Project kick-off: micro inspection ROV

Water utilities and port authorities are calling tenders for a small tethered inspection ROV in a guard cage. Their crews look at intake screens, dam gates and quay walls, which today takes a diver. We plan for 250 vehicles a year.

The vehicle must:
- work at 150 m in fresh and sea water, sealed to IP68, and be retrimmed by hand between the two without being opened;
- pull 80 N ahead at standstill, turn on the spot, and push up or down with at least 2 N;
- stay within 550 mm long, 350 mm wide and 330 mm high, lifting gear included, and under 7 kg, so that one person can launch it;
- give a colour view ahead that the pilot can tilt 70 degrees up and down and focus, and a second view astern;
- carry its own light at least 70 mm off the camera's line, because silt close to the lens glares;
- stand upright on a flat floor, and meet a flat wall with its guard before any window touches;
- let the crew change the seals that wear with hand tools, on the boat, with the electronics closed.

It must work with the reels that crews already own. These have a 10 mm lead with an eight-pin locking plug, a CAN pair and a video pair, and supply 48 V and at most 480 W at the vehicle. A later instrument needs an outlet with 40 W and data.

Crews haul the vehicle up by the tether, sometimes with a find of 45 kg caught in the guard. That is a pull of 450 N, upward and astern at 26 degrees to the horizontal, and the electrical lead must not feel it. They also hang the vehicle by a pick-up point, at 60 N.

We are a small machining and sheet-metal shop. A new mould is made only where nothing else will do, and two fitters do all the assembly.

---

The hard numbers are 80 N of pull, 480 W and 150 m. Water at that depth presses with 1.5 MPa. Everything else has to fit round a sealed hull that one person can lift.

**Thrust from 480 W**

Turning on the spot needs two thrusters side by side. One propeller with a rudder can't turn without driving ahead. Four angled thrusters would add sideways force, which nobody asks for, and two more rotating seals. So I take two, each giving 40 N, 182 mm apart. Run against each other they turn the vehicle with up to 40 × 0.182 = 7.3 N m.

Diameter decides the power. In a duct, a 100 mm propeller has to throw water at √(40 / (1000 × 0.00785)) = 2.26 m/s, which takes at least 40 × 2.26 / 2 = 45 W. Without the duct the ideal figure is 64 W. At 60 mm in a duct it is 75 W. If half the shaft power reaches the jet and the motors are 75% efficient, two 60 mm thrusters draw 400 W. With 40 W of lamps, 31 W for the vertical thruster and 48 W for the outlet, the supply is overloaded. Two 100 mm thrusters draw 240 W. They make the vehicle 301 mm wide, which is allowed.

Each propeller then needs about 90 W at 2,300 rpm, or 0.37 N m. A 30 mm, 100 W brushed gearmotor of 4.5:1 gives 0.4 N m continuously and 0.5 N m at peak. That is a thin margin, and a tank has to confirm it. The 5 mm stainless shaft is weakest in its 4 mm clip grooves: 16 × 500 / (π × 4³) = 40 MPa at peak. Their notch effect and fatigue have still to be worked out. The shaft runs in two 625 bearings, and clips either side of the front one pass the thrust to the tail cone. An Oldham coupling keeps misalignment and thrust off the gearhead.

The shaft seal is the part that wears. Lip seals pressed straight into the cone would have to be dug out round the shaft. Instead, two of them sit in an oil-filled acrylic cartridge that pushes in from outside on an O-ring. Nut, propeller and collet come off, the cartridge pulls out by its flange, and no housing is opened.

**One dry room in three tubes**

The hull is a 6061 tube, 100 mm outside and 204 mm long, with an acrylic dome at each end for the two cameras. Its wall is thinned to 2 mm in two bays, where the hoop stress is 1.5 × 50 / 2 = 38 MPa. The longer bay, 67 mm, buckles at about 2.42 × 69,000 × 0.02^2.5 / (0.92 × 0.61) = 17 MPa, so it yields first, at 276 × 2 / 50 = 11 MPa. Between the bays a band is left 11 mm thick, and every port and screw goes into it. The domes have a 47 mm radius and 4 mm wall: 1.5 × 47 / (2 × 4) = 9 MPa. At a fifth of the ideal value they buckle at 0.2 × 1.2 × 3,000 × (4 / 45)² = 5.7 MPa.

Each pod has a lamp in front and a thruster behind, which puts the lamps 91 mm off the camera's line. Two M4 bolts hold it, through a boss, to the hull. The pod is long, so a knock at the duct matters more than thrust. A sideways push of 50 N, 240 mm behind the bolts, gives 12 N m. Over the 23 mm to the boss's edge that is 520 N, shared by two bolts.

Wires cross from hull to pod through a sealed nipple. It leaves the three tubes as one air space, so a leaking pod also wets the hull. That stays open: the wires must be potted in the nipples, or the buyer asked whether one leak may cost the electronics. I test the whole under vacuum.

**Up and down without a tunnel**

A vertical tunnel for a 45 mm propeller would block half the width of the hull's 94 mm bore, which the electronics and leads need. So the vertical thruster screws into the top of the hull and its 45 mm propeller turns in a well in the float. The hull is then in the way of the wash, and a printed ridge parts it and sends it down both sides at 48 degrees. I estimate 5.7 N of thrust, of which 5.7 × sin 48° = 4.2 N lifts.

The float is polyurethane foam of 240 kg/m³, which crushes at 5 MPa. Its tunnel, pockets and outlets would take long to carve, so it gets a mould, with 1.5 degrees of draft and 3 where the halves shut on each other. Four side floats are simply sawn from PVC foam.

I estimate a displacement of 5.9 litres, so sea water adds about 147 g of lift. Three brass plates of 66 g weigh 174 g together under water. One thumb screw holds them beneath the keel.

**The cage and the pull of the tether**

The cage takes 2.7 m of 6 × 0.8 mm stainless tube, and 0.9 m of 8 × 1 mm for the upper hoop. Together they weigh 0.44 kg. Solid rod would weigh 0.97 kg and need still more foam. Two hoops, four bows and two lamp guards are bent and TIG welded, and a laser-cut saddle joins them to an acetal keel, which also keeps the stainless cage out of contact with the aluminium hull.

The lamp guards stand outboard of the lamp domes' tips. Without them a lamp dome would touch first, by up to 19 mm, when the bow meets a wall some 25 to 55 degrees askew. The margin is now least at 21 degrees: the guard reaches 130 × sin 21° + 356 × cos 21° + 3 = 382 mm towards the wall, and the dome 377 mm. The guard passes 6 mm outside the dome's way off, so that a lamp can still be changed, but it shades the beam's edge.

Under water the guards weigh 40 g, and the 8 mm hoop 45 g more than one of 6 mm. Side floats 220 mm long and a trim weight of only 257 g under the bow allow for both.

The 450 N must bypass the lead. A short wire runs from the tether's link to an eye at the stern, and comes taut before the links pull at the cage. The eye sits on a 4 mm stay that runs to the tether block on the hull. Along the stay the pull is at most 405 N, or 46 MPa in the thread. The wire has to pass over the upper hoop's end, which steepens it to some 35 degrees at the eye. So about 260 N act across the stay, 14 mm behind the end ring: 3.6 N m, which would put over 900 MPa into an M4 thread. So the eye nut and a lock nut clamp a lug of the ring between them, and the lug takes the bending.

The wire also presses the upper hoop's end down, with 450 × (sin 35° − sin 26°) = 61 N. A hoop of 6 mm tube would get 57 N and reach some 215 MPa, and annealed 316 can yield at 205 MPa. The 8 mm tube has a section modulus of 34.4 mm³ instead of 15.1, which leaves 215 × 61 / 57 × 15.1 / 34.4 = 101 MPa.

**Cameras and boards**

A small servo tilts the front camera about the dome's centre. The moving part weighs some 50 g; 20 mm off its axis that is 0.01 N m, against the servo's 0.03 N m. It travels 80 degrees each way. A second servo turns the lens through two acetal gears.

Power and control boards lie either side of a sheet tray that slides in from the stern. Every lead from the hull has a loop, so it can be plugged in while the tray stands 100 mm out.

**How the rest is made**

At 250 a year, round pieces are turned and brackets are laser cut and bent. The main propellers justify a mould for each hand: their twisted blades need stiff glass-filled nylon, moulded over a steel insert that takes the collet's wedging. The small vertical propeller is printed in nylon powder. The clear domes are moulded and their sealing faces turned. Gearmotors, bearings, seals, servos, cameras, lamps and leads are bought.

The fitters bolt the pods' front halves to the hull, draw in the motor housings on two rods each, then fit the vertical thruster and tether block. Camera and tray follow, then keel, stay and domes. Tail cones, seals and propellers come next, and cage, ballast and floats last. The ducts stand behind the rear dome, so both cones must come off before the electronics can be reached. That is the price of a short vehicle.

**Check against the brief**

- 150 m and IP68: stresses are low and the shaft seals are rated at 20 bar; to be tested in a pressure vessel.
- Retrimming by hand: met, with one thumb screw; the exact lift is to be tested.
- 80 N ahead: to be tested, with little torque in hand.
- Turning on the spot: met, with up to 7.3 N m, less what the propeller running astern lacks. There is no sideways thrust.
- 2 N up and down: estimated at 4 N up; both directions to be tested.
- Size: met, 439 × 301 mm with the links at rest, 496 mm long with both pulled straight astern, and just under 300 mm high with both upright.
- Mass: met, 5.9 kg.
- Views: met, 80 degrees each way, with focus and a rear camera.
- Light: met, 91 mm off the line.
- Standing: met, on a lower hoop 188 mm wide.
- Flat walls: met ahead and astern, and for the camera and lamp domes at any heading; the lamps need their guards for it, with some 5 mm to spare at the least, so the tolerances of cage and pods have to be added up. At the sides the ducts are level with the bows and share the contact, and a single bar can pass between the hoops and reach a dome. For intake screens the buyer must still say whether the domes need cross bars.
- Seals changed on the boat: met. Bearings need the cone off.
- Reel: met, with its eight-pin plug, CAN pair and video pair.
- 480 W: missed at the worst; 2 × 3.2 A for the main motors, 1.5 A vertical, 0.8 A lamps, 1 A outlet and 0.2 A electronics make 9.9 A, or 475 W, and both servos stalling add 1.5 A × 5 V = 7.5 W. The main motors' peak limit must drop to 3.1 A each, which saves 9.6 W, and the shunts' error be worked out.
- Outlet: met, 48 W and a CAN pair.
- 450 N haul: to be tested. The lead feels nothing while the tether's strain relief is clipped to the link. The stay takes the straight pull, but the preload that keeps the eye nut seated against 3.6 N m has to be worked out. The upper hoop sees 101 MPa, half of the 205 MPa at which annealed 316 can yield. The hoop, the tether block, the end ring, the keel screws and the cage welds need a pull test.
- 60 N at the pick-up point: met; the vehicle tilts as it hangs, and the 26 N left across the hoop bend it to about 50 MPa, a quarter of that yield.
- Moulds only where nothing else will do: not shown. Float, propellers and domes take five; milling or turning them has to be priced first.
- Two fitters for 250 a year: not shown; the hours per vehicle have to be timed.

design.py (build123d, millimetres) builds the pieces and their assembly, and ends with product, the parts list, where each made piece names the folder of its shop programs. Part 1 of 4:

FILE: design.py
"""Tethered micro inspection ROV with 100 mm ducted propellers, in a stainless guard cage."""
from math import acos, asin, atan2, cos, degrees, hypot, pi, radians, sin, sqrt, tan

from build123d import *

# x points to starboard, y ahead from the ducts' trailing edges, z up from the floor.

AXIS_Z, POD_X, HULL_Y = 126, 91, 108  # height of hull and pods, half the shaft spacing, the hull's rear face
SIDES = (-1, 1)  # port, starboard
EDGE = 0.5  # lead-in chamfers
TAP_DRILL = {2: 1.6, 2.5: 2.05, 3: 2.5, 4: 3.3, 5: 4.2, 6: 5}
PITCH = {2: 0.4, 2.5: 0.45, 3: 0.5, 4: 0.7, 5: 0.8, 6: 1}
CLEAR = {2: 2.4, 2.5: 2.9, 3: 3.4, 4: 4.5, 5: 5.5}
POINT, JIG_POINT = 140, 118  # point angles of carbide and steel drills
K_FACTOR = 0.38  # neutral fibre of the sheet bends
SHEET, FORK_T, SADDLE_T = 1.5, 2, 1  # thickness of the inner sheet pieces, the camera's fork and the cage's saddle

# Hull; its stations run from its rear face
HULL_D, HULL_BORE, HULL_L = 100, 94, 204
COLLAR_D, COLLAR_L = 104, 10
GLAND_D, GLAND_L = 97.2, 2.8  # seat of the dome's O-ring 94 x 2
BAND_BORE, BAND = 78, (86, 164)  # thick band that takes every port and screw
BAY_BORE, BAYS = 96, ((18, BAND[0] - 1), (BAND[1] + 1, 189))  # the wall is thinned to 2 between band and collars
TOP_FLAT, TOP_SPAN = 46, (89, 154)
KEEL_FLAT, KEEL_SPAN = 49, (90, 154)
ENTRY_AT, VERT_AT, NIPPLE_AT, BOLT_AT, SENSOR_AT, KEEL_SCREWS_AT = 100, 134, 143, 158, 100, (120, 133, 146)
PORT_D, PORT_DEPTH, WIRE_WAY = 12, 7, 9  # reamed seats of the nipples and the tether block
ENTRY_GLAND, SEAL_STEP = 14.4, 2.1  # counterbores for O-rings of 1.5 cord
SEAL_EDGE, PORT_EDGE = 0.3, 1  # their lead-ins, and those of the nipples' seats
VERT_THREAD, VERT_GLAND = 30, 30.8  # M30 x 1
SENSOR_THREAD, SENSOR_GLAND = 10, 10.8  # M10 x 1
BOLT_Z, BAND_SCREW_R = 6.5, 43
ENTRY_SCREWS = [(s * 16, y) for s in SIDES for y in (-5, 6)]  # from the tether port
HULL_M4, HULL_M3 = 7.2, 6  # depth of the blind threads

# Domes, rings, tie rods and keel
DOME_R, DOME_WALL, DOME_FLANGE, DOME_NECK, DOME_SPIGOT, DOME_SPIGOT_D = 47, 4, 6, 2, 6, 93.9
DOME_FILLET = 1  # under the ring
RING_D, RING_BORE, RING_T, LUG_R = 110, 96.4, 5, 5
ROD_D, ROD_R, ROD_ANGLES, ROD_END, ROD_THREAD = 4, 58.5, (138, 318), 5, 12
STAY_ANGLE, STAY_IN_BLOCK, STAY_IN_EYE, STAY_THREAD = 90, 14, 6, 16  # the tow stay runs from the tether block through a third lug
EYE_BASE, EYE_R, EYE_WIRE = (10, 7), 6.5, 3  # its eye nut
STAY_NUT = (7, 3.2)  # across flats and height; with the eye nut it clamps the lug
KEEL_W, KEEL_TOP, KEEL_BOTTOM = 52, -53, -68
KEEL_L = HULL_L + 2 * DOME_FLANGE
KEEL_PAD = (SENSOR_AT + 13, KEEL_SPAN[1] - 1)
KEEL_END_X, KEEL_END_Z, KEEL_THREAD = 13, -60, 12.5
KEEL_BORE, KEEL_SEAT, SENSOR_WELL = 8, 4.5, 20  # the well takes a 13 mm socket
SADDLE_SCREWS = [(x, y) for y in (28, 172) for x in (-18, 18)]
BALLAST_AT, BALLAST, PLATES, THUMB_L = 84, (KEEL_W, 60, 2.5), 3, 18  # plates for sea water, which come off in fresh water; the screw stops short of the hull
TRIM_AT, TRIM, TRIM_SCREW = 207, (KEEL_W, 30, 20), (20, -4)  # the weight that makes it float level

# Pods; their stations run from the ducts' trailing edges
POD_D, POD_BORE = 57, 44
CONE_AT, MOTOR_AT, SEAM_AT, COLLAR_AT, NOSE_AT = 67, 124, 211, 298, 368
POD_THREAD, POD_PITCH, POD_CORE, POD_LAND, SPIGOT_L = 50, 1.5, 48.4, 52, 18  # the lamp dome's M50 x 1.5
POD_GROOVE = (48.8, 2.5, 5.2)
POD_RELIEF, POD_RELIEF_D, SOCKET = (8, 10.5), 47.8, (9, 19, 22)
SEAM_SPIGOT, SEAM_SOCKET = 9, 32  # the motor housing is pushed into the lamp housing without turning, and two rods draw it home
DRAW_R, DRAW_ANGLES, DRAW_L, DRAW_HOLE = 17.5, (45, 225), 130, 3.2
WEB_T, WEB_HOLE, WEB_HOLE_R, BOLT_SEAT, POD_SEAT = 11, 9, 16.5, 22.5, 23
WEB_AT = HULL_Y + BOLT_AT - SEAM_AT  # middle of the lamp housing's web
LAMP_L, MOTOR_L, CONE_L = COLLAR_AT - SEAM_AT, SEAM_AT - MOTOR_AT, MOTOR_AT - CONE_AT
LAMP_DOME_D, LAMP_DOME_WALL, LAMP_COLLAR = 59, 3, 22
SOCKET_SCREW_X, SOCKET_H, SOCKET_LIFT = 6, 10, 10  # GU4 lamp holder, on sleeves so that fingers can grip the lamp
MOTOR_TAIL_D, MOTOR_WEB, GEARHEAD_PCD, GEARHEAD_PILOT = 43, (24, 29), 20, 14  # web
GEARHEAD, MOTOR, GEARHEAD_SCREW, OUTPUT_L = (26, 21), (30, 68), 2.5, 12  # diameter and length
HEAT_COLLAR, HEAT_FLANGE, HEAT_BORE = (43.8, 6), (46, 1.5), 30.1  # leads the motor's heat to the housing
CONE_THREAD, CONE_LAND, CONE_SPIGOT = 36, 38, 15  # M36 x 1
CONE_GROOVE, CONE_RELIEF, CONE_SOCKET = (35.6, 2.4, 4.5), (34.4, 7, 9), (7.5, 16, MOTOR_WEB[0])
CONE_TIP_D, CONE_BASE_D, CONE_ROOM_D = 20, 41, 31
CONE_FLATS = (36, 46, 54)  # for a spanner
CONE_BEARINGS, BEARING_SPACER = (14, 47), (15.9, 13.4)
CONE_CLOCK = {-1: 173, 1: 22}  # where each cone's thread comes tight
RETAINER_D, RETAINER_BORE, RETAINER_SCREW_R = 28.6, 12.5, 11.3
BOSS_H, BOSS_SPAN, BOSS_WAY = 25, (135, 181), 13  # the nipple's O-ring passes its way untouched
NIPPLE_D, NIPPLE_BORE, NIPPLE_GROOVE = 11.95, 7, (9.6, 1.2, 3.3)
PORT_WAY, NOSE_D, NOSE_L = 10, 9.8, (4.5, 1.8)  # its noses line the holes in hull and pod
NIPPLE_X = HULL_D / 2 - PORT_DEPTH + 0.1
NIPPLE_L = POD_X - POD_SEAT - 0.1 - NIPPLE_X

# Shaft line, the same in all three thrusters
SHAFT_D, BEARING_D, BEARING_W, CLIP_GROOVE, CLIP_T, SHAFT_FLAT = 5, 16, 5, 4, 0.7, 0.5  # bearing 625, clip DIN 6799
SEAT_D, SEAT_L, SEAT_WAY, SEAT_SNAP, SNAP_RAMP = 14, 11, 5.4, (14.3, 4.8, 7.2), 1.5  # its floor backs the inner lip seal against the sea
RACE_RELIEF = (11, 0.5)  # keeps a bearing's shoulder off the inner ring
CARTRIDGE_D, CARTRIDGE_L, CARTRIDGE_ROOM, CARTRIDGE_GROOVE = 13.9, 20, 8, (11.9, 13.9, 16.1)
CARTRIDGE_FLANGE = (16, 2)  # to pull it by; it also keeps it from going in the wrong way round
LIP_D, LIP_W = 10, 4  # shaft seal 5 x 10 x 4
STUD_D, STUD_PITCH, STUD_L, STUD_RUN = 6.35, 0.907, 6.5, 3  # 1/4-28 UNF
COLLET_CONE, COLLET_DS, COLLET_FLOOR, COLLET_BORE = (12, 25), (7, 9.6), 13, 5.02
SLIT_W, SLIT_L = 0.5, 13  # past the bore's floor
INSERT_DS, INSERT_STEP, INSERT_BORE, INSERT_CONE, INSERT_KNURL, BOND_GAP = (8.6, 11.4), 5, 6.6, 16, (6, 16), 0.15  # the hub's steel insert
NUT_AF, NUT_HEX, NUT_L, NUT_DEPTH = 11.1, 5.5, 12, 7.5
HUB_AT, HUB_D, HUB_SEAT, HUB_DRAFT, HUB_MOUTH = 14, 15, 24, 0.7, 10.2
# Blade stations: share of the radius, trailing and leading edge in degrees, thickness
BLADE = [(0.1, -17, 43, 4.2), (0.25, -18, 43, 3.5), (0.42, -20, 41, 2.9), (0.6, -22, 34, 2.4), (0.84, -26, 20, 1.9), (1.08, -32, 2, 1.5)]
PROP = dict(diameter=100, pitch=70, hub=32, middle=9.5, edge=0.6, gap=0, root=0.6)
VERT_PROP = dict(diameter=45, pitch=55, hub=HUB_SEAT, middle=10, edge=1, gap=BOND_GAP)
PROP_CLOCK = {-1: -45, 1: 35}
SHAFT_AT = HUB_AT + COLLET_FLOOR + 0.5
COUPLING, HUB_BORE_L, TONGUE, END_GAP = (12, 5, 5), 4.5, 2.1, 0.4  # Oldham coupling: diameter, hub, disc; both shafts bottom in their hubs, and the disc floats
COUPLING_L = 2 * (COUPLING[1] + END_GAP) + COUPLING[2]
COUPLING_AT = MOTOR_AT + MOTOR_WEB[1] - OUTPUT_L + HUB_BORE_L - COUPLING_L
SHAFT_L = COUPLING_AT + HUB_BORE_L - SHAFT_AT
CLIP_ROOM = 0.2  # end room for the scatter of bearing and clips; thrust ahead bears on the aft clip
SHAFT_CLIPS = [CONE_AT + CONE_BEARINGS[1] - SHAFT_AT + z for z in (-BEARING_W - CLIP_T, CLIP_ROOM)]  # either side of the front bearing, where the shaft bends least

# Ducts and struts
DUCT_L, DUCT_D, DUCT_THROAT, DUCT_EXIT, DUCT_TAIL = 51, 119, 102, 103, 1.2
STRUT_D, STRUT_WALL, STRUT_R, STRUT_ANGLE, STRUT_KNEE, STRUT_BEND = 4, 0.8, 55.5, 40, 55, 10
STRUT_HOLE, STRUT_IN_DUCT, STRUT_IN_CONE, DUCT_LAND = 4.1, 12, 8.5, 7.4  # the struts' sockets, and the flat of the leading edge that takes them
SPOT_D, SPOT_DEPTH, SOCKET_EDGE = 6, 2, 0.5  # spot faces square to the sockets in the cone, and the sockets' chamfers, which the epoxy fills

# Vertical thruster
VERT_FLANGE_D, VERT_FLANGE, VERT_FLATS, VERT_NECK_D, VERT_TOP = 37, 4, (19, 9), 21, 20  # the flats are on the neck, above the hull's crown
NECK_GROOVE, NECK_PLAY = (19.8, VERT_FLANGE, VERT_FLANGE + 3), 0.2
VERT_RELIEF, VERT_THREAD_END, VERT_SKIRT_D, VERT_END = (28.4, 2.2), -10, 28, -40
VERT_MOTOR_D, VERT_FACE, VERT_SCREW_AT, VERT_SHOULDER = 22, -24, -34, 6
VERT_GEARHEAD, VERT_MOTOR = (VERT_MOTOR_D - 0.04, 20), (VERT_MOTOR_D - 0.1, 34)
VERT_TERMINAL = TOP_FLAT + VERT_FACE - VERT_GEARHEAD[1] - VERT_MOTOR[1] - 1.5
VERT_BEARINGS = VERT_SHOULDER - 2 * BEARING_W - CLIP_T
VERT_OUTPUT, VERT_HUB_AT = (4, 7), 55
VERT_COUPLING_AT = VERT_FACE + VERT_OUTPUT[1] - HUB_BORE_L + COUPLING_L
VERT_SHAFT_AT = VERT_HUB_AT - COLLET_FLOOR - 0.5
VERT_SHAFT_L = VERT_SHAFT_AT - VERT_COUPLING_AT + HUB_BORE_L
VERT_CLIP = VERT_SHAFT_AT - VERT_SHOULDER + BEARING_W
SPACER_D, SPACER_BORE, SPACER_L = 21.9, 13.2, VERT_BEARINGS - VERT_FACE
SPLITTER_W, SPLITTER_L, SPLITTER_H, SPLITTER_DROP, SPLITTER_T, SPLITTER_R = 66, 44, 15, 10, 1.6, 90
FINGER_W, FINGER_L, FINGER_T = 6, 9, 2

# Tether block
BLOCK_W, BLOCK_AFT, BLOCK_AHEAD, BLOCK_H, FOOT_H = 22, 28, 9, 60, 6
FOOT_W, FOOT_SPAN, BLOCK_SPIGOT, BLOCK_SPIGOT_D, BLOCK_WAY = 42, (-10, 11), 6, 11.95, 8.5
TETHER_Z, ACCESSORY_Z, STAY_Z = 38, 22.5, ROD_R - TOP_FLAT
GLAND_PORT, GLAND_STUD, GLAND_SEAT = 10, 9, 12.4  # the glands are pushed in without turning, each on an O-ring under its flange
GLAND_FLANGE, GLAND_SCREWS = (7, 3.2, 2), [(s * 7.5, s * 6.5) for s in SIDES]  # radius of its middle and of its ears, and thickness
POST_AT, POST_D, POST_L, POST_STUD, POST_TAP = -12, 10, 11, 11.5, 8
TETHER_D, ACCESSORY_D, BOOT_D, BOOT_L = 10, 9, 13, 26

# The accessory lead's socket, and its blanking plug
JACK_D, JACK_L, JACK_STEP, CAP_D, CAP_L = 11.6, 33, 16, 13.2, 12
CONTACTS, CONTACT_D, CONTACT_L = [(2.9, a) for a in range(0, 360, 90)], 2.2, 12  # 48 V and CAN

# Main float; heights from the hull's axis, stations from the hull's rear face
FLOAT_PLAN = [(31, -28, 12), (48, 25, 110), (57, 150, 90), (38, 206, 28)]  # corners with their radii
FLOAT_BOTTOM, FLOAT_WIDEST, FLOAT_TOP, FLOAT_SLOPE, FLOAT_ROUND, FLOAT_DRAFT = 43, 65, 129, 3.5, 8, 1.5
WINDOW_DRAFT = 3  # of the tunnel and the outlets, where the mould's halves shut on each other
FLOAT_TAIL, FLOAT_TAIL_Z, FLOAT_KEEL_ROUND = 70, 58, 6  # the underside sweeps up astern
FLOAT_NOSE, FLOAT_NOSE_Z = 160, 96  # the nose sweeps down
FLOAT_DENSITY = 240  # kg/m3 of its polyurethane, the grade for 150 m of water
ARCH_R, ARCH_TOP, ARCH_FLARE, FLOAT_SEAT = 51, 56, (20, 14), (168, 190)  # the flare: where it starts, and its slope
TUNNEL_W, TUNNEL_TOP = 27, 88
BOOT_ROOM = (15, 12, 92)  # further in the leads lie one over the other: width, start and top
WELL_D, WELL_LIP, OUTLET_W, OUTLET_TOP, KNOB_WELL = 50, 110, 48, 74, 18

# Cage
TUBE_D, TUBE_WALL, CAGE_Y, BOW_SPACING, SEAM_GAP = 6, 0.8, 197, 184, 0.4
UPPER_TUBE = (8, 1)  # diameter and wall of the upper hoop, whose end the tow wire presses down
UPPER_Z, UPPER_W, UPPER_L, UPPER_END_R = 242, 160, 410, 42
UPPER_RUN = 16  # straights between the oval's arcs, for the bender's clamp
UPPER_SIDE_R = ((UPPER_L / 2 - UPPER_END_R) ** 2 + (UPPER_W / 2) ** 2 - UPPER_END_R**2 - UPPER_RUN**2) / (UPPER_W - 2 * UPPER_END_R)
LOWER_W, RUNNER_L, SLEDGE_ANGLE, SLEDGE_R, SLEDGE_RUN = 182, 188, 10, 20, 12
BOW_R, BOW_UPPER, BOW_LOWER = 108, 46, 55  # radius, and the slopes of its legs
COPE_DS, COPE_END = (UPPER_TUBE[0] + 0.2, TUBE_D + 0.2), 1.6  # the notches in its upper and lower end, and how near these come to the hoops' middles
GUARD_R, GUARD_ANGLE = LOWER_W / 2, 34  # the lamp guards' bend, and how far round the lower hoop's end they stand
BOW_X = UPPER_W / 2 - UPPER_SIDE_R + sqrt(UPPER_SIDE_R**2 - (BOW_SPACING / 2) ** 2)
SADDLE_ANGLE, SADDLE_TOP, SADDLE_FOOT, SADDLE_TOE = 40, (106, 290), (112, 284), (12.3, 53)
SADDLE_WINDOW = (6, 52, 130, 264)  # lets the vertical thruster's wash through
SADDLE_CUTOUTS, CUTOUT_W = ((144, 184), (224, 272)), 34  # under the keel
TAB_W, TAB_T, TAB_L, TAB_H, TAB_DROP, TAB_HOLE, TAB_HOLE_AT = 23, 2, 21, 9, 7.5, 8, 13
SLAB_W, SLAB_T, SLAB_L, SLAB_R, SLAB_FROM = 42, 13, 220, 2.5, 12.5
TIE_W, TIE_T, TIE_SPACING, STRAP_Y = 4.8, 1, 124, 205
LINK_WIRE, LINK_R, LINK_L = 3, 7.2, 17.6

# Electronics
TRAY_Z, TRAY_W, TRAY_AFT, STANDOFF_D, STANDOFF_L = -17.5, 72, -18, 4.2, 5
TRAY_L = BAND[0] - TRAY_AFT
EAR_W, EAR_END = 9, 3.3
WING, WING_W = (28, 34), 86.6  # the tray's wings, which rest in the hull's bore
REAR_PLATE, REAR_LENS_HOLE, REAR_SCREW_X, LED_POST_X, COMPASS_Z, COMPASS_X = (52, 13, 26, 36), 15, 10, 20, 28, 8
BOARD_T = 1.6
POWER_BOARD, POWER_AT, POWER_HOLES = (82, 70), 59, (74, 62)  # along and across the tray; its middle; its screws
CONTROL_BOARD, CONTROL_AT, CONTROL_HOLES = (70, 62), 61, (62, 54)
LED_RING, LED_POST_L = (48, 16), 10
PAD, PAD_AT = (18, 54, 4), 19  # the thermal pad under the three bridges
VH_PITCH, XH_PITCH, VH_H, GH_H, SH_H = 3.96, 2.5, 10, 4.3, 2.9  # the boards' keyed sockets, JST VH, XH, GH and SH; those with unlike pins differ in series or in their number of ways
POWER_PLUGS = dict(port=(33, 17), vertical=(33, 0), starboard=(33, -17), tether=(-6, 28), accessory=(8, 30.3), link=(-36, 12))
CONTROL_EDGE = CONTROL_BOARD[0] / 2 - 3.5
CONTROL_PLUGS = dict(tilt=(CONTROL_EDGE, -19), tether=(CONTROL_EDGE, -8.85), depth=(CONTROL_EDGE, 1.9), camera=(CONTROL_EDGE, 10.8), focus=(CONTROL_EDGE, 19.05),
                     link=(-CONTROL_EDGE, -11.5), compass=(-CONTROL_EDGE, 5.2), rear=(-CONTROL_EDGE, 16))
LOOP_AT, FOLD_SPAN = 20, (98, 156)  # service loops, over the power board and in the band: every lead reaches the chassis while it stands 100 out
LED_LEADS = (0, -21)
PIVOT_AT = HULL_L + DOME_FLANGE + DOME_NECK
FORK_H, FORK_X, FORK_W, FORK_STOP, FORK_NOSE = PIVOT_AT - BAND[1], (-25, 39), 14, (16, 0.5), 11.5
SERVO, SERVO_TAB, SERVO_HOLES, SPLINE = (20, 8.6, 17), (4, 5), (-17.2, 7.2), (4, 3)
SERVO_AXIS = 5  # from the case's near end
CAMERA_W, CAMERA_HOLES, CAMERA_AT, HOLDER_D, HOLDER_L = 32, 27, -12, 16, 13
LENS_THREAD, LENS_D, LENS_SPAN = 12, 14, (-4, 6, 16)  # S-mount, M12 x 0.5
LENS_SPRING = dict(wire=0.7, outer=13.9, active_coils=2, free_length=9, fitted_length=LENS_SPAN[1] - CAMERA_AT - HOLDER_L)  # takes up the thread's play with 1.8 N
CRADLE_BACK, CRADLE_T, CRADLE_X, PEG_AT, PIVOT_D, PIVOT_L = -19, 2.5, (-20.5, 29), 14.5, 3.5, 3
HORN, HORN_T = [(0, 0, 3), (-11, 0, 2)], 1.6  # the tilt servo's arm, as two circles
MODULE, TEETH, GEAR_W, BACKLASH, GEAR_AT = 0.5, 44, 3, 0.1, 10
FOCUS_X, FOCUS_SERVO_AT = MODULE * TEETH, GEAR_AT - 0.5
TILT_RANGE, FOCUS_RANGE = 80, 80


# ---------------------------------------------------------------- turned profiles, as (radius, station[, radius of the arc that ends there])

def moved(points, start, way=1):
    """A profile that was drawn from its own end face, laid at start; way -1 turns it round."""
    return [(r, start + way * z) for r, z in points][::way]


def spigot(land, thread, length, relief):
    """A plain land for an O-ring, and a thread beyond it."""
    return [(land / 2 - 0.025, 0), (land / 2 - 0.025, relief - EDGE), (land / 2 - 0.225, relief), (thread / 2, relief), (thread / 2, length - 1), (thread / 2 - 1, length)]


def socket(land, thread, lengths):
    """The bore that takes a spigot."""
    return [(land / 2 + 0.3, 0), (land / 2, 0.8), (land / 2, lengths[0]), (thread / 2, lengths[0]), (thread / 2, lengths[2])]


def mirrored(points, length):
    return [(r, length - z) for r, z in points[::-1]]


_collar = [(COLLAR_D / 2 - EDGE, 0), (COLLAR_D / 2, EDGE), (COLLAR_D / 2, COLLAR_L), (HULL_D / 2, COLLAR_L + 5)]
_mouth = [(GLAND_D / 2 + 0.2, 0), (GLAND_D / 2, EDGE), (GLAND_D / 2, GLAND_L), (HULL_BORE / 2, GLAND_L)]
HULL_OUT = _collar + mirrored(_collar, HULL_L)
HULL_IN = _mouth + [(HULL_BORE / 2, BAND[0]), (BAND_BORE / 2, BAND[0]), (BAND_BORE / 2, BAND[1]), (HULL_BORE / 2, BAND[1])] + mirrored(_mouth, HULL_L)

_centre, _inner = DOME_FLANGE + DOME_NECK, DOME_R - DOME_WALL
DOME_OUT = [(DOME_SPIGOT_D / 2 - 0.6, -DOME_SPIGOT), (DOME_SPIGOT_D / 2, 1.5 - DOME_SPIGOT), (DOME_SPIGOT_D / 2, 0), (COLLAR_D / 2, 0), (COLLAR_D / 2 - 0.1, DOME_FLANGE),
            (DOME_R + DOME_FILLET, DOME_FLANGE), (DOME_R, DOME_FLANGE + DOME_FILLET, -DOME_FILLET), (DOME_R, _centre), (0, _centre + DOME_R, DOME_R)]
DOME_IN = [(_inner + 0.3, -DOME_SPIGOT), (_inner, _centre), (0, _centre + _inner, _inner)]

_pod_spigot = spigot(POD_LAND, POD_THREAD, SPIGOT_L, POD_RELIEF[0])
_pod_socket = socket(POD_LAND, POD_THREAD, SOCKET)
_pod_mouth = lambda end: [(POD_BORE / 2, end - EDGE), (POD_BORE / 2 + EDGE, end)]
LAMP_WEB = (WEB_AT - WEB_T / 2, WEB_AT + WEB_T / 2)
LAMP_OUT = [(POD_D / 2 - 0.3, 0), (POD_D / 2, 0.3), (POD_D / 2, LAMP_L)] + moved(_pod_spigot, LAMP_L)
LAMP_AFT = [*_pod_socket[:2], (POD_LAND / 2, SEAM_SOCKET - 2), (POD_BORE / 2, SEAM_SOCKET), (POD_BORE / 2, LAMP_WEB[0]), (0, LAMP_WEB[0])]
LAMP_AHEAD = [(0, LAMP_WEB[1]), (POD_BORE / 2, LAMP_WEB[1])] + _pod_mouth(LAMP_L + SPIGOT_L)
LAMP_ROOM = (53, LAMP_WEB[1] + 2, LAMP_L - 2)  # hollowed to an even wall
POD_SOCKET_RELIEF = (POD_THREAD + 0.6, SOCKET[1], SOCKET[2])

_seam_spigot = [(POD_LAND / 2 - 0.025, 0), (POD_LAND / 2 - 0.025, SEAM_SPIGOT - 1), (POD_LAND / 2 - 0.5, SEAM_SPIGOT)]
_swell = (POD_D - MOTOR_TAIL_D) / 2
MOTOR_OUT = [(MOTOR_TAIL_D / 2, 0), (POD_D / 2, MOTOR_L - 2, ((MOTOR_L - 2) ** 2 + _swell**2) / (2 * _swell)), (POD_D / 2, MOTOR_L - 0.3), (POD_D / 2 - 0.3, MOTOR_L)] + moved(_seam_spigot, MOTOR_L)
MOTOR_AFT = socket(CONE_LAND, CONE_THREAD, CONE_SOCKET) + [(GEARHEAD_PILOT / 2, MOTOR_WEB[0])]
MOTOR_AHEAD = [(GEARHEAD_PILOT / 2, MOTOR_WEB[1] - 0.3), (GEARHEAD_PILOT / 2 + 0.3, MOTOR_WEB[1]), (POD_BORE / 2, MOTOR_WEB[1])] + _pod_mouth(MOTOR_L + SEAM_SPIGOT)
COUPLING_ROOM = (43, *CONE_SOCKET[1:])  # also the thread's relief
MOTOR_ROOMS = [(47, MOTOR_WEB[1] + 1, 40), (49, 40, 52), (51, 52, 64), (52, 64, MOTOR_L - 3)]  # hollowed in steps to an even wall
HEAT_COLLAR_OUT = [(HEAT_COLLAR[0] / 2 - 0.3, -HEAT_COLLAR[1]), (HEAT_COLLAR[0] / 2, 0.3 - HEAT_COLLAR[1]), (HEAT_COLLAR[0] / 2, 0), (HEAT_FLANGE[0] / 2, 0), (HEAT_FLANGE[0] / 2, HEAT_FLANGE[1])]
HEAT_COLLAR_IN = [(HEAT_BORE / 2 + 0.3, -HEAT_COLLAR[1]), (HEAT_BORE / 2, 0.3 - HEAT_COLLAR[1]), (HEAT_BORE / 2, HEAT_FLANGE[1])]

SEAT = [(SEAT_D / 2 + 0.6, 0), (SEAT_D / 2, 1.5), (SEAT_D / 2, SEAT_L), (SEAT_WAY / 2, SEAT_L)]
DETENT = [(SEAT_D / 2, SEAT_SNAP[1] - SNAP_RAMP), (SEAT_SNAP[0] / 2, SEAT_SNAP[1]), (SEAT_SNAP[0] / 2, SEAT_SNAP[2]), (SEAT_D / 2, SEAT_SNAP[2] + EDGE)]  # the O-ring climbs out over a ramp
CONE_OUT = [(CONE_TIP_D / 2, 0), (CONE_BASE_D / 2, CONE_L)] + moved(spigot(CONE_LAND, CONE_THREAD, CONE_SPIGOT, CONE_RELIEF[1]), CONE_L)
_drilled = RACE_RELIEF[1] + (RACE_RELIEF[0] - SEAT_WAY) / 2 / tan(radians(POINT / 2))
SHOULDER = [(SEAT_WAY / 2, -_drilled), (RACE_RELIEF[0] / 2, -RACE_RELIEF[1]), (RACE_RELIEF[0] / 2, 0)]
CONE_IN = [*moved(SHOULDER, CONE_BEARINGS[0]), (BEARING_D / 2, CONE_BEARINGS[0]), (BEARING_D / 2, CONE_BEARINGS[1] - 0.3), (BEARING_D / 2 + 0.3, CONE_BEARINGS[1]),
           (CONE_ROOM_D / 2, CONE_BEARINGS[1]), (CONE_ROOM_D / 2, CONE_L + CONE_SPIGOT - EDGE), (CONE_ROOM_D / 2 + EDGE, CONE_L + CONE_SPIGOT)]

DUCT_OUT = [(DUCT_EXIT / 2 + DUCT_TAIL, 0), (DUCT_D / 2, DUCT_L - 8, 140), (STRUT_R + DUCT_LAND / 2, DUCT_L, 100)]
DUCT_IN = [(DUCT_EXIT / 2, 0), (DUCT_THROAT / 2, 14), (DUCT_THROAT / 2, DUCT_L - 8), (STRUT_R - DUCT_LAND / 2, DUCT_L, -40)]

VERT_OUT = [(VERT_SKIRT_D / 2 - EDGE, VERT_END), (VERT_SKIRT_D / 2, VERT_END + EDGE), (VERT_SKIRT_D / 2, VERT_THREAD_END), (VERT_THREAD / 2, VERT_THREAD_END + 1), (VERT_THREAD / 2, 0),
            (VERT_FLANGE_D / 2, 0), (VERT_FLANGE_D / 2, VERT_FLANGE - EDGE), (VERT_FLANGE_D / 2 - EDGE, VERT_FLANGE), (VERT_NECK_D / 2, VERT_FLANGE), (VERT_NECK_D / 2, VERT_TOP - EDGE), (VERT_NECK_D / 2 - EDGE, VERT_TOP)]
VERT_IN = [(VERT_MOTOR_D / 2 + EDGE, VERT_END), (VERT_MOTOR_D / 2, VERT_END + EDGE), (VERT_MOTOR_D / 2, VERT_BEARINGS + 0.5), (BEARING_D / 2 + 0.3, VERT_BEARINGS + 0.5), (BEARING_D / 2, VERT_BEARINGS + 0.8),
           (BEARING_D / 2, VERT_SHOULDER), *moved(SHOULDER, VERT_SHOULDER, -1)]

COLLET_OUT = [(STUD_D / 2 - 0.6, -STUD_L), (STUD_D / 2, 0.6 - STUD_L), (STUD_D / 2, COLLET_CONE[0] - 0.5), *zip((d / 2 for d in COLLET_DS), COLLET_CONE)]
_jaws = lambda z: (COLLET_DS[0] + (COLLET_DS[1] - COLLET_DS[0]) * (z - COLLET_CONE[0]) / (COLLET_CONE[1] - COLLET_CONE[0])) / 2
INSERT_OUT = [(INSERT_DS[0] / 2, 0), (INSERT_DS[0] / 2, INSERT_STEP - EDGE), (INSERT_DS[0] / 2 + EDGE, INSERT_STEP, -EDGE),
              (INSERT_DS[1] / 2 - 0.3, INSERT_STEP), (INSERT_DS[1] / 2, INSERT_STEP + 0.3), (INSERT_DS[1] / 2, HUB_SEAT)]
INSERT_IN = [(INSERT_BORE / 2, 0), (INSERT_BORE / 2, INSERT_STEP + 3), (_jaws(INSERT_CONE), INSERT_STEP + 3), (_jaws(INSERT_CONE), INSERT_CONE), (_jaws(HUB_SEAT), HUB_SEAT)]
POST_OUT = [(2.4, -POST_STUD), (3, 0.6 - POST_STUD), (3, 0), (POST_D / 2, 0), (POST_D / 2, POST_L - EDGE), (POST_D / 2 - EDGE, POST_L)]
POST_RELIEF, POST_FLATS = (4.6, -2, 0), (8, 5)


def chamfered(d, length, edge=0.3):
    return [(d / 2 - edge, 0), (d / 2, edge), (d / 2, length - edge), (d / 2 - edge, length)]


_lip_seat = [(LIP_D / 2 + 0.2, 0), (LIP_D / 2, EDGE), (LIP_D / 2, LIP_W), (CARTRIDGE_ROOM / 2, LIP_W)]
CARTRIDGE_OUT = [*chamfered(*CARTRIDGE_FLANGE)[:2], (CARTRIDGE_FLANGE[0] / 2, CARTRIDGE_FLANGE[1]), (CARTRIDGE_D / 2, CARTRIDGE_FLANGE[1]), *chamfered(CARTRIDGE_D, CARTRIDGE_L)[2:]]
CARTRIDGE_IN = _lip_seat + mirrored(_lip_seat, CARTRIDGE_L)


def tip(r, z0, z1):
    """A spherical cap from the radius r to the axis."""
    return 0, z1, (r**2 + (z1 - z0) ** 2) / (2 * (z1 - z0))


_nose = NOSE_AT - COLLAR_AT
LAMP_DOME_OUT = [(LAMP_DOME_D / 2, 0), (LAMP_DOME_D / 2 - 0.4, LAMP_COLLAR), (POD_D / 2 - 0.3, LAMP_COLLAR + 1), (11.3, _nose - 5, 66), tip(11.3, _nose - 5, _nose)]
LAMP_DOME_ROOM = [(POD_CORE / 2 - 0.05, SOCKET[2]), (POD_CORE / 2 - 0.1, SOCKET[2] + 3), (9.1, _nose - 7, 63), tip(9.1, _nose - 7, _nose - LAMP_DOME_WALL)]


# ---------------------------------------------------------------- features that many pieces share

def outline(points, plane=Plane.XY):
    """A face through (u, v[, radius of the arc that ends there; + turns left])."""
    edges = []
    for a, b in zip(points, [*points[1:], points[0][:2]]):
        p, q = Vector(*a[:2]), Vector(*b[:2])
        if len(b) == 3:
            sag = abs(b[2]) - sqrt(max(b[2] ** 2 - (q - p).length ** 2 / 4, 0))
            edges.append(Edge.make_three_point_arc(p, (p + q) / 2 + (q - p).normalized().cross(Vector(0, 0, b[2])).normalized() * sag, q))
        elif (q - p).length > 1e-6:
            edges.append(Edge.make_line(p, q))
    return plane * Face(Wire(edges))


def backward(points):
    """The same profile from its other end."""
    return [(*p[:2], *(-r for r in q[2:])) for p, q in zip(points[::-1], [(), *points[:0:-1]])]


def turned(outside, inside=None, mode=Mode.ADD):
    """Revolves about z what lies between two rising profiles; without the inner one it is solid."""
    inside = inside or [(0, outside[0][1]), (0, outside[-1][1])]
    revolve(outline([*outside, *backward(inside)], Plane.XZ), Axis.Z, mode=mode)


def groove(d, z0, z1, start=0, outer=40):
    turned([(outer, start + z0), (outer, start + z1)], [(d / 2, start + z0), (d / 2, start + z1)], Mode.SUBTRACT)


def rod(d, z0, z1, at=(0, 0), mode=Mode.ADD):
    with Locations((*at, (z0 + z1) / 2)):
        Cylinder(d / 2, abs(z1 - z0), mode=mode)


def block(xs, ys, zs, mode=Mode.ADD):
    with Locations((sum(xs) / 2, sum(ys) / 2, sum(zs) / 2)):
        Box(*(abs(b - a) for a, b in (xs, ys, zs)), mode=mode)


def stub(at, along, d, length, mode=Mode.ADD):
    add(Solid.make_cylinder(d / 2, length, Plane(origin=at, z_dir=along)), mode=mode)


def hole(at, along, d, depth, point=None):
    """A hole from the face at 'at', flat at its bottom or with the drill's point."""
    at, along = Vector(at), Vector(along).normalized()
    stub(at, along, d, depth, Mode.SUBTRACT)
    if point:
        add(Solid.make_cone(d / 2, 0, d / 2 / tan(radians(point / 2)), Plane(origin=at + along * depth, z_dir=along)), mode=Mode.SUBTRACT)


def lead_in(at, along, d, edge):
    """The chamfer at a hole's mouth."""
    add(Solid.make_cone(d / 2 + edge, d / 2 - edge, 2 * edge, Plane(origin=at, z_dir=along)), mode=Mode.SUBTRACT)


def drilled_depth(size, depth):
    return depth + 1.5 * PITCH[size] + 0.05


def tapped(at, along, size, depth):
    """A blind thread, and the drilled hole under it."""
    hole(at, along, size, depth)
    hole(at, along, TAP_DRILL[size], drilled_depth(size, depth), POINT)


def polar(r, angle):
    return r * cos(radians(angle)), r * sin(radians(angle))


def corners(size):
    return [(u * size[0] / 2, v * size[1] / 2) for u in SIDES for v in SIDES]


def wrapped(circles):
    """The outline of a band drawn tight round circles (u, v, r), which are listed anticlockwise."""
    points = []
    for (u0, v0, r0), (u1, v1, r1) in zip(circles, [*circles[1:], circles[0]]):
        normal = atan2(v1 - v0, u1 - u0) - acos((r0 - r1) / hypot(u1 - u0, v1 - v0))
        points += [(u0 + r0 * cos(normal), v0 + r0 * sin(normal), r0), (u1 + r1 * cos(normal), v1 + r1 * sin(normal))]
    return [points[0][:2], *points[1:], points[0]]


def allowance(angle=90, t=SHEET):
    """Length of a bend in the flat; its inside radius is one thickness."""
    return radians(abs(angle)) * (t + K_FACTOR * t)


def flat(height, t=SHEET):
    """How far beyond the start of a square bend a height over the sheet's underside lies in the flat."""
    return allowance(90, t) + height - 2 * t


def fold(builder, start, way, angle, t=SHEET):
    """Folds what lies beyond x = start, on the side 'way'; a positive angle folds it up."""
    cut = lambda x, side: builder.part.split(Plane((x, 0, 0), z_dir=(side, 0, 0)), Keep.TOP)
    base, flange = cut(start, -way), cut(start + way * allowance(angle, t), way)
    hinge = Axis((start, 0, 2 * t if angle > 0 else -t), (0, -way if angle > 0 else way, 0))
    bend = Solid.revolve(base.faces().sort_by(Axis.X)[-1 if way > 0 else 0], abs(angle), hinge)
    add(base.fuse(bend, flange.translate((-way * allowance(angle, t), 0, 0)).rotate(hinge, abs(angle))).clean(), mode=Mode.REPLACE)


def bent_path(start, heading, toward, moves):
    """The centre line that a bender's moves give: ("FEED", length), ("BEND", angle, radius), ("TURN", angle)."""
    p, h, t, edges = Vector(start), Vector(heading).normalized(), Vector(toward).normalized(), []
    for word, amount, *radius in moves:
        if word == "FEED":
            edges.append(Edge.make_line(p, p := p + h * amount))
        elif word == "TURN":
            t = t * cos(radians(amount)) + h.cross(t) * sin(radians(amount))
        else:
            on = lambda a: p + (h * sin(a) + t * (1 - cos(a))) * radius[0]
            a = radians(amount)
            edges.append(Edge.make_three_point_arc(p, on(a / 2), on(a)))
            p, h, t = on(a), h * cos(a) + t * sin(a), t * cos(a) - h * sin(a)
    return Wire(edges)


def swept(path, d, wall=None):
    plane = Plane(origin=path @ 0, z_dir=path % 0)
    rings = [Wire.make_circle(r, plane) for r in ([d / 2, d / 2 - wall] if wall else [d / 2])]
    sweep(Face(rings[0], rings[1:]), path)


# ---------------------------------------------------------------- hull

def hull_holes():
    """The blind threads of the band: place, direction, size, depth."""
    skin = sqrt((HULL_D / 2) ** 2 - BOLT_Z**2)
    return dict(
        top=[((x, ENTRY_AT + y, TOP_FLAT), (0, 0, -1), 3, HULL_M3) for x, y in ENTRY_SCREWS],
        keel=[((0, y, -KEEL_FLAT), (0, 0, 1), 3, HULL_M3) for y in KEEL_SCREWS_AT],
        port=[((-skin, BOLT_AT, s * BOLT_Z), (1, 0, 0), 4, HULL_M4) for s in SIDES],
        starboard=[((skin, BOLT_AT, s * BOLT_Z), (-1, 0, 0), 4, HULL_M4) for s in SIDES],
        aft=[((s * BAND_SCREW_R, BAND[0], 0), (0, 1, 0), 3, HULL_M3) for s in SIDES],
        ahead=[((0, BAND[1], s * BAND_SCREW_R), (0, -1, 0), 3, HULL_M3) for s in SIDES])


def make_hull():
    with BuildPart() as hull:
        revolve(outline(HULL_OUT + HULL_IN[::-1]), Axis.Y)
        for y0, y1 in BAYS:
            stub((0, y0, 0), (0, 1, 0), BAY_BORE, y1 - y0, Mode.SUBTRACT)
        block((-30, 30), TOP_SPAN, (TOP_FLAT, HULL_D), Mode.SUBTRACT)
        block((-30, 30), KEEL_SPAN, (-KEEL_FLAT, -HULL_D), Mode.SUBTRACT)
        for at, way, d, gland in (((0, VERT_AT, TOP_FLAT), -1, VERT_THREAD, VERT_GLAND), ((0, ENTRY_AT, TOP_FLAT), -1, PORT_D, ENTRY_GLAND), ((0, SENSOR_AT, -KEEL_FLAT), 1, SENSOR_THREAD, SENSOR_GLAND)):
            hole(at, (0, 0, way), d, 15)
            hole(at, (0, 0, way), gland, SEAL_STEP)
            lead_in(at, (0, 0, way), gland, SEAL_EDGE)
        for s in SIDES:
            hole((s * HULL_D / 2, NIPPLE_AT, 0), (-s, 0, 0), PORT_D, PORT_DEPTH)
            hole((s * HULL_D / 2, NIPPLE_AT, 0), (-s, 0, 0), PORT_WAY, 15)
            lead_in((s * HULL_D / 2, NIPPLE_AT, 0), (-s, 0, 0), PORT_D, PORT_EDGE)
        for face, holes in hull_holes().items():
            for at, along, size, depth in holes:
                tapped(at, along, size, depth)
                if face in ("port", "starboard"):
                    hole(at, -Vector(along), size, 1)
    return hull.part


def make_dome():
    """Its flange stands on z = 0, its spigot points down. Front and rear are alike."""
    with BuildPart() as dome:
        turned(DOME_OUT, DOME_IN)
    return dome.part


def ring_holes():
    return [polar(ROD_R, a) for a in (*ROD_ANGLES, STAY_ANGLE)] + [(s * KEEL_END_X, KEEL_END_Z) for s in SIDES]


def ring_blank():
    """Seen from astern: two lugs for the tie rods, one for the tow stay, and a foot for the keel."""
    with BuildSketch() as ring:
        Circle(RING_D / 2)
        for a in (*ROD_ANGLES, STAY_ANGLE):
            spread = degrees(acos((RING_D / 2 - LUG_R) / ROD_R))
            lug = [Vector(*polar(ROD_R, a)) + Vector(*polar(LUG_R, a + s * spread)) for s in SIDES]
            add(outline([(0, 0), polar(RING_D / 2, a - spread), (lug[0].X, lug[0].Y), (lug[1].X, lug[1].Y, LUG_R), polar(RING_D / 2, a + spread)]))
        with Locations((0, KEEL_BOTTOM + 0.5 + 15)):
            RectangleRounded(KEEL_W, 30, 2)
        Circle(RING_BORE / 2, mode=Mode.SUBTRACT)
    return ring.sketch


def make_dome_ring():
    with BuildPart() as ring:
        extrude(ring_blank(), RING_T)
        for at in ring_holes():
            rod(CLEAR[4], 0, RING_T, at, Mode.SUBTRACT)
    return ring.part


ROD_L = KEEL_L + 2 * (RING_T + ROD_END)


def make_tie_rod():
    with BuildPart() as tie_rod:
        turned(chamfered(ROD_D, ROD_L, EDGE))
    return tie_rod.part


STAY_AT = -DOME_FLANGE - RING_T - STAY_IN_EYE
STAY_L = ENTRY_AT - BLOCK_AFT + STAY_IN_BLOCK - STAY_AT


def make_tow_stay():
    """Takes the tow's pull along the hull; the ring's lug, clamped between eye and nut, takes what acts across."""
    with BuildPart() as stay:
        turned(chamfered(ROD_D, STAY_L, EDGE))
    return stay.part


TRIM_HOLES = [(s * TRIM_SCREW[0], TRIM_SCREW[1]) for s in SIDES]


def keel_holes():
    ends = {y: [((s * KEEL_END_X, y, KEEL_END_Z), (0, way, 0), 4, KEEL_THREAD) for s in SIDES] for y, way in ((-DOME_FLANGE, 1), (HULL_L + DOME_FLANGE, -1))}
    return dict(saddle=[((x, y, KEEL_BOTTOM), (0, 0, 1), 4, 10) for x, y in SADDLE_SCREWS], trim=[((x, TRIM_AT + y, KEEL_BOTTOM), (0, 0, 1), 5, 11) for x, y in TRIM_HOLES],
                aft=ends[-DOME_FLANGE], ahead=ends[HULL_L + DOME_FLANGE])


def make_keel():
    """Drawn on the hull's axis and stations."""
    with BuildPart() as keel:
        block((-KEEL_W / 2, KEEL_W / 2), (-DOME_FLANGE, HULL_L + DOME_FLANGE), (KEEL_BOTTOM, KEEL_TOP))
        block((-KEEL_W / 2, KEEL_W / 2), KEEL_PAD, (KEEL_TOP, -KEEL_FLAT))
        hole((0, SENSOR_AT, KEEL_BOTTOM), (0, 0, 1), SENSOR_WELL, 20)
        hole((0, BALLAST_AT, KEEL_BOTTOM), (0, 0, 1), 5, 20)  # tapped through, so that the thumb screw clamps any number of plates
        for y in KEEL_SCREWS_AT:
            hole((0, y, KEEL_BOTTOM), (0, 0, 1), CLEAR[3], 20)
            hole((0, y, KEEL_BOTTOM), (0, 0, 1), KEEL_BORE, KEEL_SEAT)
        for holes in keel_holes().values():
            for each in holes:
                tapped(*each)
    return keel.part


def make_ballast_weight():
    with BuildPart() as weight:
        Box(*BALLAST, align=(Align.CENTER, Align.CENTER, Align.MIN))
        Hole(CLEAR[5] / 2)
    return weight.part


def make_trim_weight():
    with BuildPart() as weight:
        Box(*TRIM, align=(Align.CENTER, Align.CENTER, Align.MIN))
        with Locations(*TRIM_HOLES):
            Hole(CLEAR[5] / 2)
    return weight.part


POST_THREAD = ((0, POST_AT, BLOCK_H), (0, 0, -1), 6, POST_STUD + 1.5)
STAY_SOCKET = ((0, -BLOCK_AFT, STAY_Z), (0, 1, 0), ROD_D, STAY_IN_BLOCK + 1.5)
GLAND_THREADS = [((x, -BLOCK_AFT, z + up), (0, 1, 0), 3, 9) for z in (TETHER_Z, ACCESSORY_Z) for x, up in GLAND_SCREWS]


def make_tether_block():
    """Carries the tether and the accessory lead into the hull, and anchors the tow stay. Its foot stands on z = 0."""
    with BuildPart() as entry:
        block((-BLOCK_W / 2, BLOCK_W / 2), (-BLOCK_AFT, BLOCK_AHEAD), (FOOT_H, BLOCK_H))
        block((-FOOT_W / 2, FOOT_W / 2), FOOT_SPAN, (0, FOOT_H))
        turned([(BLOCK_SPIGOT_D / 2 - 0.4, -BLOCK_SPIGOT), (BLOCK_SPIGOT_D / 2, 0.4 - BLOCK_SPIGOT), (BLOCK_SPIGOT_D / 2, 0)])
        hole((0, 0, -BLOCK_SPIGOT), (0, 0, 1), BLOCK_WAY, BLOCK_SPIGOT + TETHER_Z + WIRE_WAY / 2 + 1, POINT)
        for z in (TETHER_Z, ACCESSORY_Z):
            hole((0, -BLOCK_AFT, z), (0, 1, 0), WIRE_WAY, BLOCK_AFT, POINT)
            hole((0, -BLOCK_AFT, z), (0, 1, 0), GLAND_PORT, GLAND_STUD + 1)
            hole((0, -BLOCK_AFT, z), (0, 1, 0), GLAND_SEAT, SEAL_STEP)
            lead_in((0, -BLOCK_AFT, z), (0, 1, 0), GLAND_SEAT, SEAL_EDGE)
        for at in ENTRY_SCREWS:
            hole((*at, 0), (0, 0, 1), CLEAR[3], FOOT_H)
        for each in (POST_THREAD, STAY_SOCKET, *GLAND_THREADS):
            tapped(*each)
    return entry.part


def make_float_post():
    with BuildPart() as post:
        turned(POST_OUT)
        groove(*POST_RELIEF)
        tapped((0, 0, POST_L), (0, 0, -1), 5, POST_TAP)
        for s in SIDES:
            block((s * POST_FLATS[0] / 2, s * POST_D), (-POST_D, POST_D), (POST_L - POST_FLATS[1], POST_L), Mode.SUBTRACT)
    return post.part


# ---------------------------------------------------------------- pods

def boss_outline():
    """Seen along the hull, from its axis: hollow on both sides, to the hull and to the pod."""
    z = BOSS_H / 2
    inner, outer = sqrt((HULL_D / 2) ** 2 - z * z), POD_X - sqrt((POD_D / 2) ** 2 - z * z)
    return [(inner, -z), (outer, -z), (outer, z, -POD_D / 2), (inner, z), (inner, -z, -HULL_D / 2)]


def make_pod_boss():
    with BuildPart() as boss:
        extrude(outline(boss_outline()), BOSS_SPAN[1] - BOSS_SPAN[0], dir=(0, 0, 1))
        hole((0, 0, NIPPLE_AT - BOSS_SPAN[0]), (1, 0, 0), BOSS_WAY, POD_X)
        for s in SIDES:
            hole((0, s * BOLT_Z, BOLT_AT - BOSS_SPAN[0]), (1, 0, 0), CLEAR[4], POD_X)
    return boss.part


NIPPLE_GROOVES = [NIPPLE_GROOVE, (NIPPLE_GROOVE[0], NIPPLE_L - NIPPLE_GROOVE[2], NIPPLE_L - NIPPLE_GROOVE[1])]
NIPPLE_ENDS = (-NOSE_L[0], NIPPLE_L + NOSE_L[1])
NIPPLE_OUT = [(NOSE_D / 2, NIPPLE_ENDS[0]), (NOSE_D / 2, 0), *chamfered(NIPPLE_D, NIPPLE_L), (NOSE_D / 2, NIPPLE_L), (NOSE_D / 2, NIPPLE_ENDS[1])]


def make_wire_nipple():
    with BuildPart() as nipple:
        turned(NIPPLE_OUT)
        rod(NIPPLE_BORE, *NIPPLE_ENDS, mode=Mode.SUBTRACT)
        for each in NIPPLE_GROOVES:
            groove(*each)
    return nipple.part


LAMP_NIPPLE_AT = WEB_AT - BOLT_AT + NIPPLE_AT
DRAW_HOLES = [polar(DRAW_R, a) for a in DRAW_ANGLES]
SOCKET_HOLES = [((s * SOCKET_SCREW_X, 0, LAMP_WEB[1]), (0, 0, -1), 2.5, 6) for s in SIDES]

def make_lamp_housing():
    """The front half of a pod. The hull lies toward -x."""
    with BuildPart() as housing:
        turned(LAMP_OUT, LAMP_AFT + LAMP_AHEAD)
        groove(*POD_GROOVE, LAMP_L)
        groove(POD_RELIEF_D, *POD_RELIEF, LAMP_L)
        rod(*LAMP_ROOM, mode=Mode.SUBTRACT)
        hole((-POD_D / 2, 0, LAMP_NIPPLE_AT), (1, 0, 0), PORT_D, POD_D / 2 - POD_SEAT)
        hole((-POD_D / 2, 0, LAMP_NIPPLE_AT), (1, 0, 0), PORT_WAY, 10)
        lead_in((-POD_D / 2, 0, LAMP_NIPPLE_AT), (1, 0, 0), PORT_D, PORT_EDGE)
        for s in SIDES:
            hole((POD_D / 2, s * BOLT_Z, WEB_AT), (-1, 0, 0), CLEAR[4], POD_D)
            hole((BOLT_SEAT, s * BOLT_Z, WEB_AT), (1, 0, 0), 8, 10)
            rod(WEB_HOLE, *LAMP_WEB, (0, s * WEB_HOLE_R), Mode.SUBTRACT)
        for at in DRAW_HOLES:
            rod(CLEAR[3], *LAMP_WEB, at, Mode.SUBTRACT)
        for each in SOCKET_HOLES:
            tapped(*each)
    return housing.part


GEARHEAD_HOLES = [polar(GEARHEAD_PCD / 2, a) for a in range(45, 360, 90)]
DRAW_THREADS = [((*at, MOTOR_WEB[1]), (0, 0, -1), 3, MOTOR_WEB[1] - MOTOR_WEB[0]) for at in DRAW_HOLES]


def make_motor_housing():
    with BuildPart() as housing:
        turned(MOTOR_OUT, MOTOR_AFT + MOTOR_AHEAD)
        for each in (COUPLING_ROOM, *MOTOR_ROOMS):
            rod(*each, mode=Mode.SUBTRACT)
        groove(*POD_GROOVE, MOTOR_L)
        for at in GEARHEAD_HOLES:
            rod(CLEAR[GEARHEAD_SCREW], *MOTOR_WEB, at, Mode.SUBTRACT)
        for each in DRAW_THREADS:
            hole(*each)
    return housing.part


def make_motor_collar():
    """Bonded into the housing's spigot, round the motor's can, on which it sits with thermal paste. Its flange stands on z = 0."""
    with BuildPart() as collar:
        turned(HEAT_COLLAR_OUT, HEAT_COLLAR_IN)
        for at in DRAW_HOLES:
            rod(DRAW_HOLE, -HEAT_COLLAR[1], HEAT_FLANGE[1], at, Mode.SUBTRACT)
    return collar.part


# Where a strut's middle meets the cone's skin, measured along the strut from its knee
_taper, _lean = (CONE_BASE_D - CONE_TIP_D) / 2 / CONE_L, radians(STRUT_ANGLE)
STRUT_FREE = (STRUT_R - CONE_TIP_D / 2 - _taper * (STRUT_KNEE - CONE_AT)) / (sin(_lean) + _taper * cos(_lean))
STRUT_HOLES = [((*polar(STRUT_R - STRUT_FREE * sin(_lean), a), STRUT_KNEE - CONE_AT + STRUT_FREE * cos(_lean)), (*polar(-sin(_lean), a), cos(_lean))) for a in range(0, 360, 90)]
RETAINER_HOLES = [polar(RETAINER_SCREW_R, a) for a in (45, 225)]
RETAINER_THREADS = [((*at, CONE_BEARINGS[1]), (0, 0, -1), 2.5, 5.5) for at in RETAINER_HOLES]
_knee = STRUT_BEND * tan(_lean / 2)
STRUT = dict(start=(STRUT_R, 0, DUCT_L - STRUT_IN_DUCT + 0.3), heading=(0, 0, 1), toward=(-1, 0, 0),
             moves=[("FEED", STRUT_KNEE - _knee - (DUCT_L - STRUT_IN_DUCT + 0.3)), ("BEND", STRUT_ANGLE, STRUT_BEND), ("FEED", STRUT_FREE - _knee + STRUT_IN_CONE)])


def make_tail_cone():
    with BuildPart() as cone:
        turned(CONE_OUT, SEAT + CONE_IN)
        groove(*CONE_GROOVE, CONE_L)
        groove(*CONE_RELIEF, CONE_L)
        turned(DETENT, mode=Mode.SUBTRACT)
        for s in SIDES:
            block((s * CONE_FLATS[0] / 2, s * CONE_BASE_D), (-CONE_BASE_D, CONE_BASE_D), CONE_FLATS[1:], Mode.SUBTRACT)
        for at, along in STRUT_HOLES:
            hole(Vector(at) + Vector(along) * SPOT_DEPTH, -Vector(along), SPOT_D, SPOT_D)
            hole(at, along, STRUT_HOLE, STRUT_IN_CONE, POINT)
            lead_in(Vector(at) + Vector(along) * SPOT_DEPTH, along, STRUT_HOLE, SOCKET_EDGE)
        for each in RETAINER_THREADS:
            tapped(*each)
    return cone.part


def retainer_blank():
    with BuildSketch() as plate:
        Circle(RETAINER_D / 2)
        Circle(RETAINER_BORE / 2, mode=Mode.SUBTRACT)
        with Locations(*RETAINER_HOLES):
            Circle(CLEAR[2.5] / 2, mode=Mode.SUBTRACT)
    return plate.sketch


def make_bearing_retainer():
    with BuildPart() as retainer:
        extrude(retainer_blank(), SHEET)
    return retainer.part


BEARING_SPACER_L = CONE_BEARINGS[1] - CONE_BEARINGS[0] - 2 * BEARING_W


def make_spacer(d, bore, length):
    with BuildPart() as spacer:
        turned(chamfered(d, length), [(bore / 2, 0), (bore / 2, length)])
    return spacer.part


def make_bearing_spacer():
    """Stands between the outer rings, so that the retainer holds both bearings."""
    return make_spacer(*BEARING_SPACER, BEARING_SPACER_L)


def make_strut():
    with BuildPart() as strut:
        swept(bent_path(**STRUT), STRUT_D, STRUT_WALL)
    return strut.part


DUCT_HOLES = [polar(STRUT_R, a) for a in range(0, 360, 90)]


def make_duct():
    with BuildPart() as duct:
        turned(DUCT_OUT, DUCT_IN)
        for at in DUCT_HOLES:
            hole((*at, DUCT_L), (0, 0, -1), STRUT_HOLE, STRUT_IN_DUCT, JIG_POINT)
    return duct.part


def make_lamp_dome():
    with BuildPart() as dome:
        turned(LAMP_DOME_OUT, _pod_socket + LAMP_DOME_ROOM)
        rod(*POD_SOCKET_RELIEF, mode=Mode.SUBTRACT)
    return dome.part


# ---------------------------------------------------------------- shaft line

def clip_grooves(clips):
    return [(CLIP_GROOVE, z - 0.025, z + CLIP_T + 0.025) for z in clips]


def make_shaft(length=SHAFT_L, clips=SHAFT_CLIPS):
    """The propeller's end stands on z = 0; the flat takes the coupling's set screw."""
    with BuildPart() as shaft:
        turned(chamfered(SHAFT_D, length, EDGE))
        for each in clip_grooves(clips):
            groove(*each)
        block((SHAFT_D / 2 - SHAFT_FLAT, SHAFT_D), (-SHAFT_D, SHAFT_D), (length - COUPLING[1], length), Mode.SUBTRACT)
    return shaft.part


def make_vertical_shaft():
    return make_shaft(VERT_SHAFT_L, [VERT_CLIP])


def make_seal_cartridge():
    """Silicone oil fills the room between its two lip seals, which both face the sea."""
    with BuildPart() as cartridge:
        turned(CARTRIDGE_OUT, CARTRIDGE_IN)
        groove(*CARTRIDGE_GROOVE)
    return cartridge.part


def make_collet():
    """z = 0 is the hub's outer face. The acorn nut, at 1.5 N m, draws the slit cone into the hub's insert, and so onto the shaft."""
    with BuildPart() as collet:
        turned(COLLET_OUT)
        hole((0, 0, COLLET_CONE[1]), (0, 0, -1), COLLET_BORE, COLLET_CONE[1] - COLLET_FLOOR)
        hole((0, 0, COLLET_CONE[1]), (0, 0, -1), 4.8, COLLET_CONE[1] - COLLET_FLOOR + 0.5, POINT)
        with Locations((0, 0, COLLET_CONE[1] - SLIT_L / 2)):
            Box(SLIT_W, 12, SLIT_L, mode=Mode.SUBTRACT)
            Box(12, SLIT_W, SLIT_L, mode=Mode.SUBTRACT)
    return collet.part


def make_hub_insert():
    """Takes the collet's wedging and the nut's pull off the nylon. The main propellers are moulded over its knurl; the vertical one is bonded on it."""
    with BuildPart() as insert:
        turned(INSERT_OUT, INSERT_IN)
    return insert.part


def blade_chords(diameter, pitch, middle, **_):
    """Each station's plane, with x along the chord between two points of the pitch helix; the chord's length; the thickness."""
    for k, (share, trailing, leading, thickness) in enumerate(BLADE):
        r = max(share * diameter / 2, 4 + 4 * k / 3)
        tail, nose = (Vector(*polar(r, a), middle + a * pitch / 360) for a in (trailing, leading))
        yield Plane(origin=(tail + nose) / 2, x_dir=nose - tail, z_dir=(*polar(1, (trailing + leading) / 2), 0)), (nose - tail).length, thickness


def blade_section(plane, chord, thickness, edge):
    """A lens with round edges."""
    u, v = (chord - edge) / 2, edge / 2
    arcs = [((-u, v), (0, thickness / 2), (u, v)), ((u, v), (u + v * 0.9, 0), (u, -v)), ((u, -v), (0, -thickness / 2), (-u, -v)), ((-u, -v), (-u - v * 0.9, 0), (-u, v))]
    return plane * Face(Wire([Edge.make_three_point_arc(*arc) for arc in arcs]))
